**Adapter board: E1.S drive in a U.2 bay**

**Who needs it and why**
- Server owners and test labs have bays with U.2 ports and want to run short E1.S flash drives in them.
- The product is a bare adapter board with a host connector and a drive connector.

**Must fit**
- Host: U.2 receptacle to SFF-8639, 68 contacts. Its guide posts stand up to 2 mm proud. Grounds and precharge meet 0.5 mm early.
- Drive: E1.S, 31.5 x 111.49 x 5.9 mm. Card edge to SFF-TA-1002 1C, 1.57 ±0.13 mm thick, 56 contacts at 0.6 mm.
- Drive's two M2 screw holes: 9.1 mm left and 17.5 mm right of the card edge's middle, 11.5 and 7.5 mm behind its leading edge.
- Parts may hang 3 mm below the drive's card, from 6 mm left to 14 mm right of that middle, starting 6 mm behind the leading edge.
- The chassis carries the drive's far end. The host's receptacle carries the adapter.

**Targets**
- At most 60 mm wide, 45 mm deep and 10 mm high, without the drive
- At most 15 g
- Four PCIe 4.0 lanes, 16 GT/s each
- Passes 12 V, 25 W to the drive. The drive also needs 3.3 V at 25 mA, which not every host supplies.
- Either connection made by hand with under 60 N
- A 60 N pull on a fitted drive must not be carried by its contacts

**Use**
- Ventilated server; only the host's air cools it
- Changed with power off; the drive comes off on the bench with one screwdriver

**Business**
- 20,000 a year
- Factory cost up to 9 dollars

**Maker**
- A small connector works with its own board line
- The line fits parts on one side of a board, in one oven pass
- No more than six hand-soldered joints a board

# The design

**What the brief turns into**

25 W at 12 V is 2.1 A. The hand force sets the main load: 60 N along the board, at either connector or through a fitted drive. The card's thickness varies by 0.26 mm in all, and every drive contact must still press. I aim for at least 0.2 N on each.

**Where the drive goes**

A drive standing upright would rise over 111 mm above the board, far out of a drive bay, so it lies parallel to the board. Setting its socket beside the host plug needs 50.3 + 22.8 = 73 mm of width, against 60. Stacking it on the plug needs 4 + 6.1 + 2.2 of legs = 12.3 mm of height, against 10. The socket therefore sits behind the plug, facing the rear edge.

A tray under the whole drive would be over 111 mm deep, against 45. A short steel plate also loses: 1 mm thick in the board's outline, it weighs about 12.5 g, which with the rest passes 15 g. So the drive screws straight to the board and projects beyond it. The board is 52 x 37 mm.

**Letting the drive and the receptacle past**

Parts hang 3 mm below the drive's card. Raising the drive over them would lengthen every contact's drop to the board, which harms fast signals. I cut a notch 21.4 wide and 10 deep instead, with a 4 x 4 step at one corner. At the front, a recess 40 wide and 2.6 deep ends 0.3 behind the plug's stop face, so the receptacle meets the plug before the board.

**Screw seats that set the card's height**

Two turned brass standoffs, 4 across and 2.2 high, stand beside the notch. Their tops lie 0.05 above the lower wall at the socket slot's deep end, so the card rests on brass and not on plastic. An M2 x 4 screw passes a 1.57 card and engages 2.4 mm.

A pull on the drive goes through screw, standoff and board. If one standoff takes all 60 N at the card's mid-height, 3.0 above the board, its 3/2 mm tubular neck sees 60 x 3.0 / 2.13 = 85 MPa. Brass C360 bears that: even soft, it yields at about 124 MPa.

**Fifty-six springs at 0.6 mm**

The contacts are phosphor bronze strip, 0.3 thick. The free gap between the rows is 0.82. Because the standoffs fix the card's underside, the lower beams always bend 0.31 and can be short, 5.6 mm. The upper beams absorb the card's tolerance, so they are 6.85 long.

With E = 110 GPa and a mean width of 0.32, an upper beam gives 110,000 x 0.32 x 0.3³ x 0.435 / (4 x 6.85³) = 0.32 N. That runs from 0.22 N on the thinnest card to 0.42 N on the thickest. The low end leaves only 0.02 N for forming tolerance and relaxation in heat, which have yet to be worked out. A lower beam gives 0.41 N.

The thickest card puts 0.42 x 6.85 / 0.0054, about 530 MPa, in an upper beam's root. A card tilted against the slot's upper wall bends it 0.64, for about 600 MPa. The strip must therefore be spring temper with a proof stress of at least 650 MPa.

**Holding the springs**

Fitting 56 hooked springs one by one by hand costs labour that a 9-dollar board can't carry. Each row is laid in a mould in two sets, odd and even contacts, and given a plastic carrier in one shot. The two carriers are welded by a tongue and groove into one block.

The block slides into the housing from behind. Six small ribs grip its rails, and two nubs latch in windows in the roof. Each beam lies in its own slot, 0.36 wide at the rear, and a shelf between the rows stops the card. All mouldings are PPS-GF40, which survives the oven: it melts at about 280 °C, and lead-free soldering peaks at 260.

Pushing on the card tries to tip the socket back. Two brass tabs, barbed into its ends and soldered through the board, hold it down.

**Sixty-eight blades for the host**

The host's contacts do the springing, so the plug's blades can be rigid copper, 0.2 thick. Moulding them in would mean holding two rows and a raised key group in one tool. A machine stitches them into grooves from the rear instead, straight off reeled strip. Shoulders stop them, spurs hold them, and each nose dips under a lip so the receptacle can't lift it.

Early contacts are 4.3 long and the rest 3.8, which gives the 0.5 lead. The raised key allows one way in. Pockets 2.4 deep take the 2 mm posts.

Two pegs locate the plug. Two phosphor bronze forks, moulded into it, snap under the board. If the pegs alone took 60 N, they would see 60 / (2 x 0.785) = 38 MPa in shear.

**Power and fast pairs**

A signal-repeating chip would take too much of the 9 dollars, so the lanes run straight through. I plan four layers of FR4: fast pairs on the outer layers, each over its own ground plane. The tracks aren't in the model yet. The contacts are wide in air and narrow in plastic to hold 85 ohms.

Three blades bring in the 12 V at 0.7 A each, and six socket contacts pass it on at 0.35 A each. A linear regulator makes the 3.3 V. It loses 8.7 V x 25 mA = 0.22 W. At a small package's usual 250 K/W that warms it by 55 K, so in air up to 70 °C it stays within 125 °C without a heat sink.

**One oven pass, four joints by hand**

Screws, regulator, resistors and capacitors are bought. The last three have places on the board but are not drawn. Contacts, blades, tabs and forks come from dies, and the housings from moulds with at most two slides each.

Both connectors are built first. Then paste is printed, and chips, standoffs, socket and plug go on from above. One oven pass solders them. Paste alone would not fill the holes of the two tabs and two forks, so those four are soldered from below. The screws go in last.

**Check against the brief**

- Size: met. 52 wide of 60; 37 + 2.6 of plug = 39.6 deep of 45; 6.1 of socket + 2.2 of legs = 8.3 high of 10.
- Mass: met by estimate, about 10 g of 15.
- Host and drive fits: met on nominal sizes; to be gauged.
- 16 GT/s: to be tested. I estimate 12 dB of return loss at 8 GHz in the upper row. Whether that serves PCIe 4.0 isn't shown: the loss of the whole link, host to drive, must be worked out. Nothing is left for the next speed.
- 12 V, 3.3 V and heat: to be tested at full load in the host's air.
- Drive off with one screwdriver: met, both screws are alike.
- Hand force at the drive: met by calculation. With full spring force still on the beams' ramps and friction of 0.3, it is about 31 N of 60. At the host it depends on the receptacle; to be tested.
- 60 N pull: the path avoids the drive's contacts; the solder and the screws' grip are to be tested.
- Hand-soldered joints: met, four.
- One-sided, single-pass assembly: met.
- 20,000 a year: served by dies and moulds; output to be proved.
- Cost: not costed, so 9 dollars isn't shown; parts, tools and labour must be quoted before release. Four plain layers, moulded contact rows and the absence of a repeater serve it.

Weak spots that remain:
- The upper beams have little stress margin, so the strip's temper must be checked on every reel.
- The 0.05 between standoff top and slot wall depends on how both parts sit after soldering; their tolerances must be added up.
- If the rails gave no help, 31 N on two nubs, each bearing on 0.6 x 0.3 mm, would press at 86 MPa; the latch needs a push test.
- The lower row's joints are hidden and need X-ray.
- The screws are not captive.
- Only friction holds the adapter in the host.

design.py (build123d, millimetres) builds the pieces and their assembly, and ends with product, the parts list, where each made piece names the folder of its shop programs. Its other words: bodies: what moves as one, the first standing still; joins: how the copies of a body hold; joints: a tree, each at 0 in the pose drawn; order: each copy with the way it comes from, and how far; show: about six seconds of the product at work; stands: false if it is held, hung or bolted down; mounted: what a wall, door or bench holds; comes_out: pulls right out; yearly: how many are made in a year; spec: the ratings, loads, sizes and flows of such a product; tools: tool points with their payload.

FILE: design.py
"""U.2 to E1.S SSD adapter: a four-layer board with a host plug, a drive socket and two screw seats."""
from build123d import *


# Board: x from its middle, y from its front edge
BOARD_W, BOARD_D, CORNER_R = 52, 37, 1
BOARD_T = 1.6
NOTCH_LEFT, NOTCH_RIGHT, NOTCH_Y = -10.9, 10.5, 27
STEP_X, STEP_Y = 14.5, 33
RECESS_W, RECESS_D = 40, 2.6  # clears the host's receptacle
TOOLING_D = 1.1
TOOLING_HOLES = [(x, y) for x in (-22.2, 22.2) for y in (6.5, 34.8)]
COLUMN_X, COLUMN_Y, COLUMN_PITCH = -20.4, 24.8, 1.55  # eleven 0603 sites
REGULATOR_PARTS = {"U1": (19.25, 16.5), "C11": (18.65, 22.8), "C12": (20.5, 8.7), "C1": (11.3, 16.35)}

# Stampings and mouldings
BEAM_T, BEAM_R, BLADE_T, BLADE_R = 0.3, 0.75, 0.2, 0.3  # contact strips and their middle radii
PLATE_T, LEG_W, LEG_L, LEG_HOLE_D = 0.4, 1.2, 2.2, 1.5  # tabs and forks, soldered through the board
PEG_D, PEG_L, PEG_HOLE_D, PEG_SLOT_L = 1, 1.2, 1.05, 1.4  # each connector has one peg in a hole and one in a slot
WALL, DRAFT, LEAD_IN, PLAY = 0.8, 0.6, 0.3, 0.1

# Drive socket, SFF-TA-1002 1C right angle: y from its mouth, z from the board's top
SOCKET_X, SOCKET_D = -4.4, 11.4
SOCKET_W, TAB_X, TAB_SLOT_W = 22.8, 10.3, 0.5  # leaves a wall of 0.8 outside the tabs
CARD_Z = 3.05  # middle of the slot for the drive's 1.57 card
SOCKET_H = 2 * CARD_Z
SLOT_W, SLOT_H, SLOT_D = 18.6, 1.8, 4.4  # its walls stop the card before a beam takes a set
CONTACTS, CONTACT_PITCH, CONTACT_W = 28, 0.6, 0.26
POINT_Y, CREST_Y, ARM_Y, POINT_Z, ARM_Z = -1.05, -2, -3.4, 1.1, 1.25  # a beam's bends; heights from the slot's middle
POINT_W, ROOT_W, ANCHOR_L = 0.16, 0.36, 0.4  # wide in air and narrow in plastic, for 85 ohms
UPPER_TAIL = (-10.9, -11.1, -12.3)  # knee, heel, toe
LOWER_TAIL = (-8.5, -8.9, -10.1)
UPPER_FRONT, LOWER_FRONT = -8.9, -7.6  # the upper beams are longer, since they take up the card's tolerance
BEAMS = {  # side of the card, height of the crest's corner, front of the carrier, tail, ends of a wide leg
    "Upper contact": (1, 3.26, UPPER_FRONT, UPPER_TAIL, (-11.8, -10.2)),
    "Lower contact": (-1, 2.45, LOWER_FRONT, LOWER_TAIL, ()),
}
ROOM_W, COMB_D, COMB_H, COMB_SLOT_W, COMB_DRAFT = 17.6, 5.2, 3.9, 0.36, 0.25  # each beam lies in its own slot
RIB_H = 0.7  # ribs stand so far from roof, floor and front wall, and reach the card's slot only at the beams' points
STOP_Z, STOP_T = 2.92, 0.85  # a shelf between the rows, on which the card stops
RAIL_X, RAIL_Z, RAIL_FRONT, CRUSH_R, CRUSH = 9.7, 1.1, -5.4, 0.2, 0.04  # the lower carrier's rails are pressed between six ribs
GATE_ROOM, GATE_H = 0.5, 1  # grooves in the side walls clear the carriers' gate scars
WELD_Z, WELD_W, WELD_H, WELD_BITE = 3.1, 0.7, 1, 0.1  # shear joint between the carriers
WINDOW_X, WINDOW_Y, WINDOW_W, WINDOW_L = 2.7, -9.8, 1, 1.2
NUB_W, NUB_L, NUB_H = 0.6, 1.1, 0.6
PAD_W, PAD_H = 1, 0.25  # two pads on the upper carrier lie against the roof
TAB_Y, TAB_L = -3.4, 2.1
STEM_SLOT_L, BITE, BARB_Z, BARB_L = 1.3, 0.1, 2.2, 0.8  # a tab's two barbs
SOCKET_PEG = (10.2, -9.8)
CARRIER_REAR = WINDOW_Y - WINDOW_L / 2  # the nubs bear on the windows' edges, and pass the card's push to the housing
WELD_Y = UPPER_FRONT - WELD_BITE - WELD_W / 2
CONTACT_XS = [(i - (CONTACTS - 1) / 2) * CONTACT_PITCH for i in range(CONTACTS)]

# Host plug, SFF-8639 (U.2): y from the face that the receptacle stops on, z from the board's top
PLUG_Y, BAR_D = 2.3, 2.3
PLUG_H, TONGUE_Z, BAR_LIFT, UNDER_BAR_D = 4, 1.55, 0.1, 1.5  # the bar is cut back over the under row's tails
TONGUE_W, TONGUE_L, TONGUE_T = 33.39, 4.7, 1.23  # thickness over the blades
KEY_X, KEY_W, KEY_H = -5.08, 4.9, 1
GUIDE_IN, GUIDE_OUT, GUIDE_L = 18.6, 21.15, 4.9
BLOCK_IN, BLOCK_OUT, BLOCK_FRONT, BLOCK_REAR = 17.4, 22.15, -4.1, 4
FLANGE_OUT, FLANGE_FRONT, FLANGE_REAR = 25.15, -3.1, 2.9
POCKET_IN, POCKET_OUT, POCKET_H, POCKET_D = 17.9, 20.3, 2.4, 2.4  # for guide posts that stand 2 proud of the receptacle
WIDE_PITCH, FINE_PITCH, LONG_L, SHORT_L = 1.27, 0.8, 4.3, 3.8
UNDER_X = KEY_X + 6.5 * FINE_PITCH  # middle of the under row: SFF-8639 centres S8 to S14 on the key
WIDE, FINE = (0.84, 0.45, 1, 0.3), (0.4, 0.3, 0.55, 0.2)  # widths of paddle, neck, shoulder and nose
NECK_L, FLARE_L, SHOULDER_L, PROUD = 1, 0.5, 0.45, 0.02
DIP, DIP_L, NOSE_L = 0.23, 0.35, 0.25  # a blade's nose dips and slides under a lip of the tongue
GROOVE_PLAY, SPUR_BITE, SPUR_L = 0.02, 0.04, 0.45  # two spurs hold it in the bar
TOP_TAIL = (3.85, 4.2, 5.1)  # knee, heel, toe
UNDER_TAIL = (2.3, 2.4, 3.45)
FORK_X, FORK_Y, FORK_L, FORK_H, FORK_GAP = 23.6, 0.8, 2.6, 2.4, 0.5
LOCK_W, LOCK_Z, SLIT_Z = 1.54, -1.75, 0.7  # a fork's barbs spring out under the board
CORINGS = [(22.7, -1.8, 3, 1, 2.9), (21.6, FORK_Y, 0.9, 2.4, 2.9),  # x, y, width, length and height, from below
           (FORK_X, FORK_Y, 1.4, 2.4, 0.9)]
PLUG_PEG = (20.2, 3.1)
TONGUE_TOP = TONGUE_Z + TONGUE_T / 2 - PROUD
TOP_BLADE_Z, UNDER_BLADE_Z = TONGUE_Z + (TONGUE_T - BLADE_T) / 2, TONGUE_Z - (TONGUE_T - BLADE_T) / 2

# Screw seats for the E1.S drive, SFF-TA-1006
SEATS = [(-13.5, 34.1), (13.1, 30.1)]
STANDOFF_D, EDGE_BREAK, KNURLS, KNURL_DEPTH = 4, 0.1, 24, 0.08
STANDOFF_H = 2.2  # carries the card just clear of the slot's lower wall
SPIGOT_D, SPIGOT_L, SEAT_HOLE_D = 3, 1.4, 3.2
THREAD_D, THREAD_PITCH, SCREW_L = 2, 0.4, 4  # M2 x 4
HEAD_D, HEAD_H, CROSS_SPAN, CROSS_W, CROSS_DEPTH, CROSS_TURN = 3, 0.6, 2, 0.5, 0.8, 20

VOLTS, WATTS = 12, 25  # passed on to the drive
AMPS = WATTS / VOLTS

TOP_Z = LEG_L  # the board's top, with the legs' tips on the floor
UP, DOWN = (Align.CENTER, Align.CENTER, Align.MIN), (Align.CENTER, Align.CENTER, Align.MAX)


def pins(letter, first, last):
    return [f"{letter}{n}" for n in range(first, last + 1)]


def row(names, pitch, middle=0):
    return {name: middle + (i - (len(names) - 1) / 2) * pitch for i, name in enumerate(names) if name}


def both_sides(x, y):
    return [(-x, y), (x, y)]


def symmetric(half):
    """A closed outline from its right half."""
    return [*half, *[(-x, y) for x, y in reversed(half)]]


def tail(z, thickness, knee, heel, toe):
    """Middle line, in y and z, of a strip that drops from a height to its solder foot."""
    return [(knee, z), (heel, thickness / 2), (toe, thickness / 2)]


WIDE_PINS = row(pins("S", 1, 7) + [None] * 4 + pins("P", 1, 15), WIDE_PITCH)
KEY_PINS = row(pins("E", 1, 6), FINE_PITCH, KEY_X)
UNDER_PINS = row(pins("E", 7, 16) + pins("S", 8, 28) + pins("E", 17, 25), FINE_PITCH, UNDER_X)
GROUND_PINS = "S1 S4 S7 P5 P6 P12 E9 E12 E15 S8 S11 S14 S16 S19 S22 S25 S28 E19 E22".split()
FIRST_PINS = GROUND_PINS + "P3 P4 P7 P10 P13".split()  # long blades, which meet first
BLADES = {  # length, widths, face of the tongue, height, rear of the bar, tail, pins
    "Long blade": (LONG_L, WIDE, 1, TOP_BLADE_Z, BAR_D, TOP_TAIL, WIDE_PINS),
    "Short blade": (SHORT_L, WIDE, 1, TOP_BLADE_Z, BAR_D, TOP_TAIL, WIDE_PINS),
    "Key blade": (SHORT_L, FINE, 1, TOP_BLADE_Z + KEY_H, BAR_D, TOP_TAIL, KEY_PINS),
    "Long under blade": (LONG_L, FINE, -1, UNDER_BLADE_Z, UNDER_BAR_D, UNDER_TAIL, UNDER_PINS),
    "Short under blade": (SHORT_L, FINE, -1, UNDER_BLADE_Z, UNDER_BAR_D, UNDER_TAIL, UNDER_PINS),
}
TAB_OUTLINE = symmetric([(LEG_W / 2 - LEAD_IN, -LEG_L), (LEG_W / 2, LEAD_IN - LEG_L), (LEG_W / 2, BARB_Z - BARB_L),
                         (STEM_SLOT_L / 2 + BITE, BARB_Z), (LEG_W / 2, BARB_Z), (LEG_W / 2, CARD_Z),
                         (TAB_L / 2, CARD_Z), (TAB_L / 2, SOCKET_H - PLAY)])
FORK_OUTLINE = symmetric([(FORK_GAP / 2, SLIT_Z), (FORK_GAP / 2, -LEG_L), (LEG_W / 2, -LEG_L), (LOCK_W / 2, LOCK_Z),
                          (LEG_W / 2, LOCK_Z + FLARE_L), (LEG_W / 2, SLIT_Z), (LOCK_W / 2, SLIT_Z), (LOCK_W / 2, FORK_H - WALL),
                          (FORK_L / 2, FORK_H - WALL), (FORK_L / 2, FORK_H)])
PLUG_OUTLINE = symmetric([(GUIDE_IN, 0), (GUIDE_IN, -GUIDE_L), (GUIDE_OUT, -GUIDE_L), (GUIDE_OUT, BLOCK_FRONT),
                          (BLOCK_OUT, BLOCK_FRONT), (BLOCK_OUT, FLANGE_FRONT), (FLANGE_OUT, FLANGE_FRONT), (FLANGE_OUT, FLANGE_REAR),
                          (BLOCK_OUT, FLANGE_REAR), (BLOCK_OUT, BLOCK_REAR), (BLOCK_IN, BLOCK_REAR), (BLOCK_IN, BAR_D)])


def drafted(plane, outline, depth, angle=DRAFT):
    """An outline extruded from a plane, narrowing as it goes."""
    with BuildPart() as prism:
        with BuildSketch(plane):
            Polygon(*outline, align=None)
        extrude(amount=depth)
        draft(prism.faces().sort_by(Axis(plane.origin, plane.z_dir))[1:-1], plane, angle if depth > 0 else -angle)
    return prism.part


def oblong(width, height, middle=0):
    return symmetric([(width / 2, middle - height / 2), (width / 2, middle + height / 2)])


def board_outline():
    side, recess = BOARD_W / 2, RECESS_W / 2
    notch = [(STEP_X, STEP_Y), (NOTCH_RIGHT, STEP_Y), (NOTCH_RIGHT, NOTCH_Y), (NOTCH_LEFT, NOTCH_Y), (NOTCH_LEFT, BOARD_D)]
    with BuildSketch() as outline:
        Polygon((-side, 0), (-recess, 0), *both_sides(recess, RECESS_D), (recess, 0), (side, 0), (side, BOARD_D),
                (STEP_X, BOARD_D), *notch, (-side, BOARD_D), align=None)
        rounded = notch + both_sides(recess, RECESS_D)
        fillet([v for v in outline.vertices() if (round(v.X, 2), round(v.Y, 2)) in rounded], CORNER_R)
    return outline.sketch


def make_board():
    with BuildPart() as board:
        extrude(board_outline(), BOARD_T)
        with Locations(TOOLING_HOLES):
            Hole(TOOLING_D / 2)
        with Locations(SEATS):
            Hole(SEAT_HOLE_D / 2)
        with Locations(both_sides(FORK_X, PLUG_Y + FORK_Y)):
            Hole(LEG_HOLE_D / 2)
        with Locations((SOCKET_X, NOTCH_Y)), Locations(both_sides(TAB_X, TAB_Y)):
            Hole(LEG_HOLE_D / 2)
        with BuildSketch():
            for origin, (x, y) in (((SOCKET_X, NOTCH_Y), SOCKET_PEG), ((0, PLUG_Y), PLUG_PEG)):
                with Locations(origin), Locations((-x, y)):
                    Circle(PEG_HOLE_D / 2)
                with Locations(origin), Locations((x, y)):
                    SlotOverall(PEG_SLOT_L, PEG_HOLE_D)
        extrude(amount=BOARD_T, mode=Mode.SUBTRACT)
    return board.part


def make_standoff():
    with BuildPart() as standoff:
        Cylinder(STANDOFF_D / 2, STANDOFF_H, align=UP)
        Cylinder(SPIGOT_D / 2, SPIGOT_L, align=DOWN)
        ends = standoff.edges().filter_by(GeomType.CIRCLE).group_by(Axis.Z)
        chamfer(ends[0] + ends[-1], EDGE_BREAK)
        Hole(THREAD_D / 2)
        with BuildSketch(), PolarLocations(STANDOFF_D / 2 + KNURL_DEPTH, KNURLS):
            RegularPolygon(2 * KNURL_DEPTH, 4)
        extrude(amount=STANDOFF_H, mode=Mode.SUBTRACT)
    return standoff.part


def make_screw():
    with BuildPart() as screw:
        Cylinder(HEAD_D / 2, HEAD_H, align=UP)
        fillet(screw.edges().sort_by(Axis.Z)[-1], HEAD_H / 2)
        Cylinder(THREAD_D / 2, SCREW_L, align=DOWN)
        chamfer(screw.edges().sort_by(Axis.Z)[0], THREAD_PITCH / 2)
        for plane in (Plane.XZ, Plane.YZ):  # cross recess
            with BuildSketch(plane):
                Polygon(*symmetric([(CROSS_W / 2, HEAD_H - CROSS_DEPTH), (CROSS_SPAN / 2, HEAD_H)]), align=None)
            extrude(amount=CROSS_W / 2, both=True, mode=Mode.SUBTRACT)
    return screw.part


def formed_strip(half, path, thickness, radius):
    """A contact from half its outline, in x and y, and its middle line, in y and z."""
    with BuildPart() as strip:
        with BuildSketch(Plane.YZ):
            with BuildLine():
                FilletPolyline(*path, radius=radius)
            trace(line_width=thickness)
        extrude(amount=WIDE_PITCH, both=True)
        with BuildSketch():
            Polygon(*symmetric(half), align=None)
        extrude(amount=SOCKET_H, both=True, mode=Mode.INTERSECT)
    return strip.part


def flat_plate(outline):
    with BuildPart() as plate:
        with BuildSketch(Plane.YZ):
            Polygon(*outline, align=None)
        extrude(amount=PLATE_T / 2, both=True)
    return plate.part


def beam_shape(kind):
    """Half a beam's outline from its toe to its point, and its middle line: ramp, crest, arm and tail."""
    side, crest, front, foot, leg = BEAMS[kind]
    slim, wide, arm = CONTACT_W / 2, ROOT_W / 2, CARD_Z + side * ARM_Z
    steps = [(slim, leg[0]), (wide, leg[0]), (wide, leg[1]), (slim, leg[1])] if leg else []
    half = [(slim, foot[-1]), *steps, (slim, front - ANCHOR_L), (wide, front - ANCHOR_L), (wide, front + ANCHOR_L),
            (slim, -COMB_D), (slim, POINT_Y - LEAD_IN), (POINT_W / 2, POINT_Y + PLAY)]
    return half, [(POINT_Y, CARD_Z + side * POINT_Z), (CREST_Y, crest), (ARM_Y, arm), *tail(arm, BEAM_T, *foot)]


def make_upper_contact():
    return formed_strip(*beam_shape("Upper contact"), BEAM_T, BEAM_R)


def make_lower_contact():
    return formed_strip(*beam_shape("Lower contact"), BEAM_T, BEAM_R)


def make_hold_down_tab():
    return flat_plate(TAB_OUTLINE)


def make_fixing_fork():
    return flat_plate(FORK_OUTLINE)


def moulded_over(body, inserts):
    with BuildPart() as moulding:
        add(body)
        add(inserts, mode=Mode.SUBTRACT)
    return moulding.part


def contact_row(contact):
    return [Pos(x, 0) * contact for x in CONTACT_XS]


def lower_carrier_body():
    inner = ROOM_W / 2 + PLAY
    with BuildPart() as carrier:
        with BuildSketch(Plane.XY.offset(RAIL_Z)):  # a bar, with a rail reaching forward at each end
            Polygon(*symmetric([(RAIL_X, CARRIER_REAR), (RAIL_X, RAIL_FRONT), (inner, RAIL_FRONT), (inner, LOWER_FRONT)]), align=None)
        extrude(amount=WELD_Z - RAIL_Z)
        chamfer(carrier.edges().group_by(Axis.Y)[-1], LEAD_IN / 2)
        with Locations((0, WELD_Y, WELD_Z)):
            Box(ROOM_W - 2 * WALL, WELD_W, WELD_H + PLAY, align=DOWN, mode=Mode.SUBTRACT)
    return carrier.part


def upper_carrier_body():
    top, width, depth = CARD_Z + COMB_H / 2, ROOM_W - 2 * PLAY, UPPER_FRONT - CARRIER_REAR
    with BuildPart() as carrier:
        with Locations((0, CARRIER_REAR + depth / 2, WELD_Z)):
            Box(width, depth, top - WELD_Z, align=UP)
            with Locations(both_sides((width - PAD_W) / 2, 0)):
                Box(PAD_W, depth, top + PAD_H - WELD_Z, align=UP)
        with BuildSketch(Plane.YZ), Locations((WELD_Y, WELD_Z)):  # a tongue whose flanks melt as it sinks into its groove
            flank = WELD_W / 2 + WELD_BITE
            Polygon(*symmetric([((WELD_W - PLAY) / 2, -WELD_H), (flank, LEAD_IN - WELD_H), (flank, 0)]), align=None)
        extrude(amount=ROOM_W / 2 - WALL, both=True)
        for x in (-WINDOW_X, WINDOW_X):  # ramped nubs that latch in the windows
            with BuildSketch(Plane.YZ.offset(x)), Locations((CARRIER_REAR, top)):
                Polygon((0, 0), (NUB_L, 0), (NUB_L / 5, NUB_H), (0, NUB_H), align=None)
            extrude(amount=NUB_W / 2, both=True)
    return carrier.part


def make_lower_carrier():
    return moulded_over(lower_carrier_body(), contact_row(make_lower_contact()))


def make_upper_carrier():
    return moulded_over(upper_carrier_body(), contact_row(make_upper_contact()))


def card_slot():
    with BuildPart() as slot:
        add(drafted(Plane.XZ.offset(SLOT_D), oblong(SLOT_W, SLOT_H, CARD_Z), -SLOT_D, -DRAFT))
        add(drafted(Plane.XZ, oblong(SLOT_W + 3 * LEAD_IN, SLOT_H + 3 * LEAD_IN, CARD_Z), 2 * LEAD_IN, 45))
    return slot.part


def carrier_rooms():
    """From the rear: the carriers' room, open below for the tails, seats for the rails, and a slot for each beam."""
    rear, height, middle = Plane.XZ.offset(SOCKET_D), SOCKET_H - 2 * WALL, (RAIL_Z + WELD_Z) / 2
    rail, off = (ROOM_W / 2 + PLAY + RAIL_X) / 2, CRUSH_R - CRUSH
    comb_slot = drafted(Plane.XZ.offset(COMB_D), oblong(COMB_SLOT_W, COMB_H, CARD_Z), WALL - COMB_D, COMB_DRAFT)
    with BuildPart() as rooms:
        add(drafted(rear, oblong(ROOM_W, height, CARD_Z), COMB_D - SOCKET_D))
        add(drafted(rear, oblong(ROOM_W, 3 * WALL), -SOCKET_D - LOWER_FRONT))
        add(drafted(rear, oblong(2 * (RAIL_X + PLAY), WELD_Z - RAIL_Z + 2 * PLAY, middle), -SOCKET_D - RAIL_FRONT - PLAY / 2))
        for x, side, front in ((ROOM_W / 2, 1, UPPER_FRONT), (RAIL_X, -1, LOWER_FRONT)):
            add(drafted(rear, oblong(2 * (x + GATE_ROOM), GATE_H, CARD_Z + side * ARM_Z), -SOCKET_D - front - LEAD_IN))
        add(contact_row(comb_slot))
        add(drafted(Plane.XZ.offset(COMB_D), oblong(ROOM_W - 2 * PLAY, COMB_H - 2 * RIB_H, CARD_Z), WALL + RIB_H - COMB_D))
        add(drafted(Plane.XZ.offset(SLOT_D), oblong(ROOM_W, STOP_T, STOP_Z), -LOWER_FRONT - SLOT_D - PLAY), mode=Mode.SUBTRACT)
        with BuildSketch(Plane.XZ):  # crush ribs under, over and beside each rail
            for x, z in ((rail, RAIL_Z - off), (rail, WELD_Z + off), (RAIL_X + off, WELD_Z - 2 * CRUSH_R)):
                with Locations(both_sides(x, z)):
                    RegularPolygon(CRUSH_R, 4)
        extrude(amount=SOCKET_D, mode=Mode.SUBTRACT)
    return rooms.part


def pegs(x, y):
    with BuildPart() as pair:
        with Locations(both_sides(x, y)):
            Cylinder(PEG_D / 2, PEG_L, align=DOWN)
        chamfer(pair.edges().group_by(Axis.Z)[0], LEAD_IN / 2)
    return pair.part


def make_socket_housing():
    with BuildPart() as housing:
        with BuildSketch(Plane.XZ):
            Polygon(*symmetric([(SOCKET_W / 2 - PLAY / 2, 0), (SOCKET_W / 2, CARD_Z), (SOCKET_W / 2 - PLAY / 2, SOCKET_H)]), align=None)
        extrude(amount=SOCKET_D)
        add([card_slot(), carrier_rooms()], mode=Mode.SUBTRACT)
        with BuildSketch(Plane.XY.offset(SOCKET_H)), Locations(both_sides(WINDOW_X, WINDOW_Y)):
            Rectangle(WINDOW_W, WINDOW_L)
        extrude(amount=-WALL - PLAY, mode=Mode.SUBTRACT)
        with Locations(both_sides(TAB_X, TAB_Y)):  # a tab's head seats in the upper slot; its barbs bite in the lower
            add(drafted(Plane.XY.offset(SOCKET_H), oblong(TAB_SLOT_W, TAB_L + 2 * PLAY), -CARD_Z), mode=Mode.SUBTRACT)
            Box(PLATE_T + PLAY / 2, STEM_SLOT_L, CARD_Z, align=UP, mode=Mode.SUBTRACT)
        add(pegs(*SOCKET_PEG))
    return housing.part


def blade_shape(kind):
    """Half a blade's outline from its toe to its nose, and its middle line: nose, dip, paddle and tail."""
    length, widths, side, z, rear, foot, _ = BLADES[kind]
    paddle, neck, shoulder, nose = (width / 2 for width in widths)
    spur, dip, end = UNDER_BAR_D - SPUR_L, PLAY - length, -length - NOSE_L
    half = [(neck, foot[-1]), (neck, rear + SHOULDER_L), (shoulder, rear + SHOULDER_L), (shoulder, rear), (paddle, rear), (paddle, spur),
            (paddle + GROOVE_PLAY + SPUR_BITE, spur), (paddle, spur - SPUR_L), (neck, spur - SPUR_L), (neck, -NECK_L),
            (paddle, -NECK_L - FLARE_L), (paddle, dip + 2 * DIP_L), (nose, dip + DIP_L), (nose, end)]
    return half, [(end, z - side * DIP), (dip, z - side * DIP), (dip + DIP_L, z), *tail(z, BLADE_T, *foot)]


def blade(kind):
    return formed_strip(*blade_shape(kind), BLADE_T, BLADE_R)


def make_long_blade():
    return blade("Long blade")


def make_short_blade():
    return blade("Short blade")


def make_key_blade():
    return blade("Key blade")


def make_long_under_blade():
    return blade("Long under blade")


def make_short_under_blade():
    return blade("Short under blade")


def blade_pins(kind):
    length, *_, group = BLADES[kind]
    return {name: x for name, x in group.items() if (name in FIRST_PINS) == (length == LONG_L)}

def at_pins(kind, shape):
    return [Pos(x, 0) * shape for x in blade_pins(kind).values()]


def blade_row(kind):
    return at_pins(kind, blade(kind))


def nose_channel(kind, start, end):
    """The lane in which a blade's nose travels, between two values of y."""
    _, widths, side, z, *_ = BLADES[kind]
    lane = Box(widths[-1] + 2 * GROOVE_PLAY, end - start, BLADE_T + GROOVE_PLAY / 2, mode=Mode.PRIVATE)
    return Pos(0, (start + end) / 2, z - side * (DIP + GROOVE_PLAY / 4)) * lane


def blade_groove(kind):
    """A blade is pushed in from the rear: through the bar, along its bed on the tongue, and under the lip."""
    length, _, side, z, *_ = BLADES[kind]
    *_, paddle, nose, _ = [(x + GROOVE_PLAY, y - GROOVE_PLAY) for x, y in blade_shape(kind)[0]]
    with BuildPart() as groove:
        with BuildSketch(Plane.XY.offset(z - side * BLADE_T / 2)):
            Polygon(*symmetric([(paddle[0], BAR_D), paddle, nose, (nose[0], -length)]), align=None)
        extrude(amount=side * (BLADE_T + GROOVE_PLAY), dir=(0, 0, 1))
        with Locations((0, (BAR_D - length) / 2, z - side * DIP / 2)):
            Box(2 * nose[0], BAR_D + length, DIP)
        add(nose_channel(kind, -TONGUE_L, BAR_D))
    return groove.part


def guide_pockets():
    """A channel in each guide, which goes on into the end block."""
    with BuildPart() as pockets:
        with Locations(both_sides((POCKET_IN + POCKET_OUT) / 2, 0)):
            add(drafted(Plane.XZ.offset(-POCKET_D), oblong(POCKET_OUT - POCKET_IN, POCKET_H, PLUG_H / 2), POCKET_D + GUIDE_L, -DRAFT))
        add(drafted(Plane.XZ.offset(GUIDE_L), oblong(2 * (POCKET_OUT + LEAD_IN), POCKET_H + 2 * LEAD_IN, PLUG_H / 2), -LEAD_IN, 45))
    return pockets.part


def plug_body():
    with BuildPart() as housing:
        for height in (PLUG_H - TONGUE_Z, -TONGUE_Z):  # each way from the parting
            add(drafted(Plane.XY.offset(TONGUE_Z), PLUG_OUTLINE, height))
        add(guide_pockets(), mode=Mode.SUBTRACT)
        Box(TONGUE_W, 4 * BAR_D, BAR_LIFT, align=UP, mode=Mode.SUBTRACT)  # only the end blocks stand on the board
        with Locations((0, UNDER_BAR_D + BAR_D / 2)):  # the under row's tails stand free here
            Box(TONGUE_W, BAR_D, TOP_BLADE_Z - BLADE_T / 2, align=UP, mode=Mode.SUBTRACT)
        for x, y, width, length, height in CORINGS:
            with Locations(both_sides(x, y)):
                add(drafted(Plane.XY, oblong(width, length), height), mode=Mode.SUBTRACT)
        add(pegs(*PLUG_PEG))
        with BuildPart() as tongue:
            with BuildSketch(Plane.XZ.offset(TONGUE_L)):
                with Locations((0, TONGUE_Z)):
                    Rectangle(TONGUE_W, TONGUE_T - 2 * PROUD)
                with Locations((KEY_X, TONGUE_TOP + KEY_H / 2)):
                    Rectangle(KEY_W, KEY_H)
            extrude(amount=-TONGUE_L - BAR_D / 2)
            chamfer(tongue.faces().sort_by(Axis.Y)[0].edges(), LEAD_IN)
        add([shape for kind in BLADES for shape in at_pins(kind, blade_groove(kind))], mode=Mode.SUBTRACT)
    return housing.part


def make_plug_housing():
    return moulded_over(plug_body(), [Pos(at) * make_fixing_fork() for at in both_sides(FORK_X, FORK_Y)])


if __name__ == "__main__":
    socket, plug = Pos(SOCKET_X, NOTCH_Y, TOP_Z), Pos(0, PLUG_Y, TOP_Z)
    standoff, screw, tab, fork = make_standoff(), make_screw(), make_hold_down_tab(), make_fixing_fork()
    assembly = Compound(children=[
        Pos(0, 0, TOP_Z - BOARD_T) * make_board(),  # Board-1
        *[Pos(x, y, TOP_Z) * standoff for x, y in SEATS],  # Standoff
        *[Pos(x, y, TOP_Z + STANDOFF_H) * Rot(Z=CROSS_TURN) * screw for x, y in SEATS],  # Screw
        socket * make_socket_housing(),  # Socket housing-1
        socket * make_upper_carrier(),  # Upper carrier-1
        socket * make_lower_carrier(),  # Lower carrier-1
        *[socket * shape for shape in contact_row(make_upper_contact())],  # Upper contact
        *[socket * shape for shape in contact_row(make_lower_contact())],  # Lower contact
        *[socket * Pos(at) * tab for at in both_sides(TAB_X, TAB_Y)],  # Hold-down tab
        plug * make_plug_housing(),  # Plug housing-1
        *[plug * shape for shape in blade_row("Long blade")],  # Long blade
        *[plug * shape for shape in blade_row("Short blade")],  # Short blade
        *[plug * shape for shape in blade_row("Key blade")],  # Key blade
        *[plug * shape for shape in blade_row("Long under blade")],  # Long under blade
        *[plug * shape for shape in blade_row("Short under blade")],  # Short under blade
        *[plug * Pos(at) * fork for at in both_sides(FORK_X, FORK_Y)],  # Fixing fork
    ])


def copies(name, count):
    return [f"{name}-{n + 1}" for n in range(count)]


def made(names, material, finish, **more):
    return {name: {"folder": name.lower().replace(" ", "_").replace("-", "_"), "material": material, "finish": finish, **more}
            for name in names}


def odd_and_even(names, way):
    return [{"put": names[start::2], **way} for start in (0, 1)]


uppers, lowers = copies("Upper contact", CONTACTS), copies("Lower contact", CONTACTS)
blade_sets = [copies(kind, len(blade_pins(kind))) for kind in BLADES]
blades = sum(blade_sets, [])
standoffs, screws, tabs, forks = (copies(name, 2) for name in ("Standoff", "Screw", "Hold-down tab", "Fixing fork"))
TURNS_OUT = 360 * SCREW_L / THREAD_PITCH
ABOVE, SOCKET_REAR, PLUG_REAR = ({"from": way, "travel": 15} for way in ([0, 0, 1], [0, -1, 0], [0, 1, 0]))

product = {
    "name": "U.2 to E1.S SSD adapter board",
    "yearly": 20000,
    "pieces": {
        **made(["Board"], "FR4", "black"),
        **made(["Standoff"], "brass C360", "brass",
               threads=[{"male": False, "d": THREAD_D, "pitch": THREAD_PITCH, "from": [0, 0, STANDOFF_H], "to": [0, 0, -SPIGOT_L]}]),
        **made(["Socket housing", "Upper carrier", "Lower carrier", "Plug housing"], "PPS-GF40", "#55566a plastic"),
        **made(["Upper contact", "Lower contact"], "phosphor bronze", "tin", flexible=True),
        **made(BLADES, "copper", "gold"),
        **made(["Hold-down tab"], "brass C260", "tin"),
        **made(["Fixing fork"], "phosphor bronze", "tin"),
        "Screw": {"bought": "precision pan screw JCIS 10-70 No. 0 type 1 M2x4 with locking patch", "material": "steel", "finish": "nickel",
                  "threads": [{"male": True, "d": THREAD_D, "pitch": THREAD_PITCH, "from": [0, 0, 0], "to": [0, 0, -SCREW_L]}]},
    },
    "bodies": {"board": ["Board-1"], "screw 1": screws[:1], "screw 2": screws[1:]},
    "joins": [
        *[["Upper carrier-1", name, "overmould"] for name in uppers],
        *[["Lower carrier-1", name, "overmould"] for name in lowers],
        *[["Plug housing-1", name, "overmould"] for name in forks],
        *[[name, "Plug housing-1", "press"] for name in blades],  # stitched in from their reels
        ["Upper carrier-1", "Lower carrier-1", "weld"],  # ultrasonic
        ["Upper carrier-1", "Socket housing-1", "snap"],
        ["Lower carrier-1", "Socket housing-1", "press"],
        *[[name, "Socket housing-1", "press"] for name in tabs],
        *[[name, "Board-1", "solder"] for name in standoffs + uppers + lowers + blades],  # by reflow
        *[[name, "Board-1", "solder"] for name in tabs + forks],  # from below, after reflow
    ],
    "joints": [{"name": f"undo {n}", "type": "screw", "on": "board", "moves": f"screw {n}", "at": [x, y, TOP_Z], "axis": [0, 0, 1],
                "pitch": THREAD_PITCH, "range": [0, TURNS_OUT], "comes_out": True} for n, (x, y) in enumerate(SEATS, 1)],
    "order": [
        {"group": "upper row", "steps": [*odd_and_even(uppers, ABOVE), {"put": ["Upper carrier-1"], **ABOVE}]},
        {"group": "lower row", "steps": [*odd_and_even(lowers, ABOVE), {"put": ["Lower carrier-1"], **ABOVE}]},
        {"group": "contact block", "steps": [{"put": ["@lower row"]}, {"put": ["@upper row"], **ABOVE}]},
        {"group": "socket", "steps": [{"put": ["Socket housing-1"]}, {"put": ["@contact block"], **SOCKET_REAR}, {"put": tabs, **ABOVE}]},
        {"group": "plug", "steps": [{"put": forks}, {"put": ["Plug housing-1"], **ABOVE},
                                    *[step for names in reversed(blade_sets) for step in odd_and_even(names, PLUG_REAR)]]},
        {"put": ["Board-1"]},
        {"put": standoffs, **ABOVE},
        {"put": ["@socket"], **ABOVE},
        {"put": ["@plug"], **ABOVE},
        {"put": screws, **ABOVE},
    ],
    "show": [{"move": {"undo 1": TURNS_OUT, "undo 2": TURNS_OUT}, "seconds": 3}, {"move": {"undo 1": 0, "undo 2": 0}, "seconds": 3}],
    "stands": False,
    "mounted": ["Plug housing-1"],  # not bolted: the host's receptacle grips it, and the chassis bears the drive's far end
    "spec": {
        "size": [BOARD_W, BOARD_D + GUIDE_L - PLUG_Y, None], "grams": 10, "volts": VOLTS, "watts": WATTS,
        "mates": [["Plug housing-1", "SFF-8639 U.2 plug"], ["Socket housing-1", "SFF-TA-1002 1C socket"], ["Standoff-1", "M2"]],
        # No latch: power off, it pulls out with its drive against friction; the drive comes off by screwdriver
        "swap": {"pull": [0, 1, 0], "grip": "Board-1", "tools": False},
        "amps": {**dict.fromkeys(uppers[:6], AMPS / 6), **dict.fromkeys([blade_sets[0][-1], *blade_sets[1][-2:]], AMPS / 3)},  # B1-B6, P13-P15
    },
}
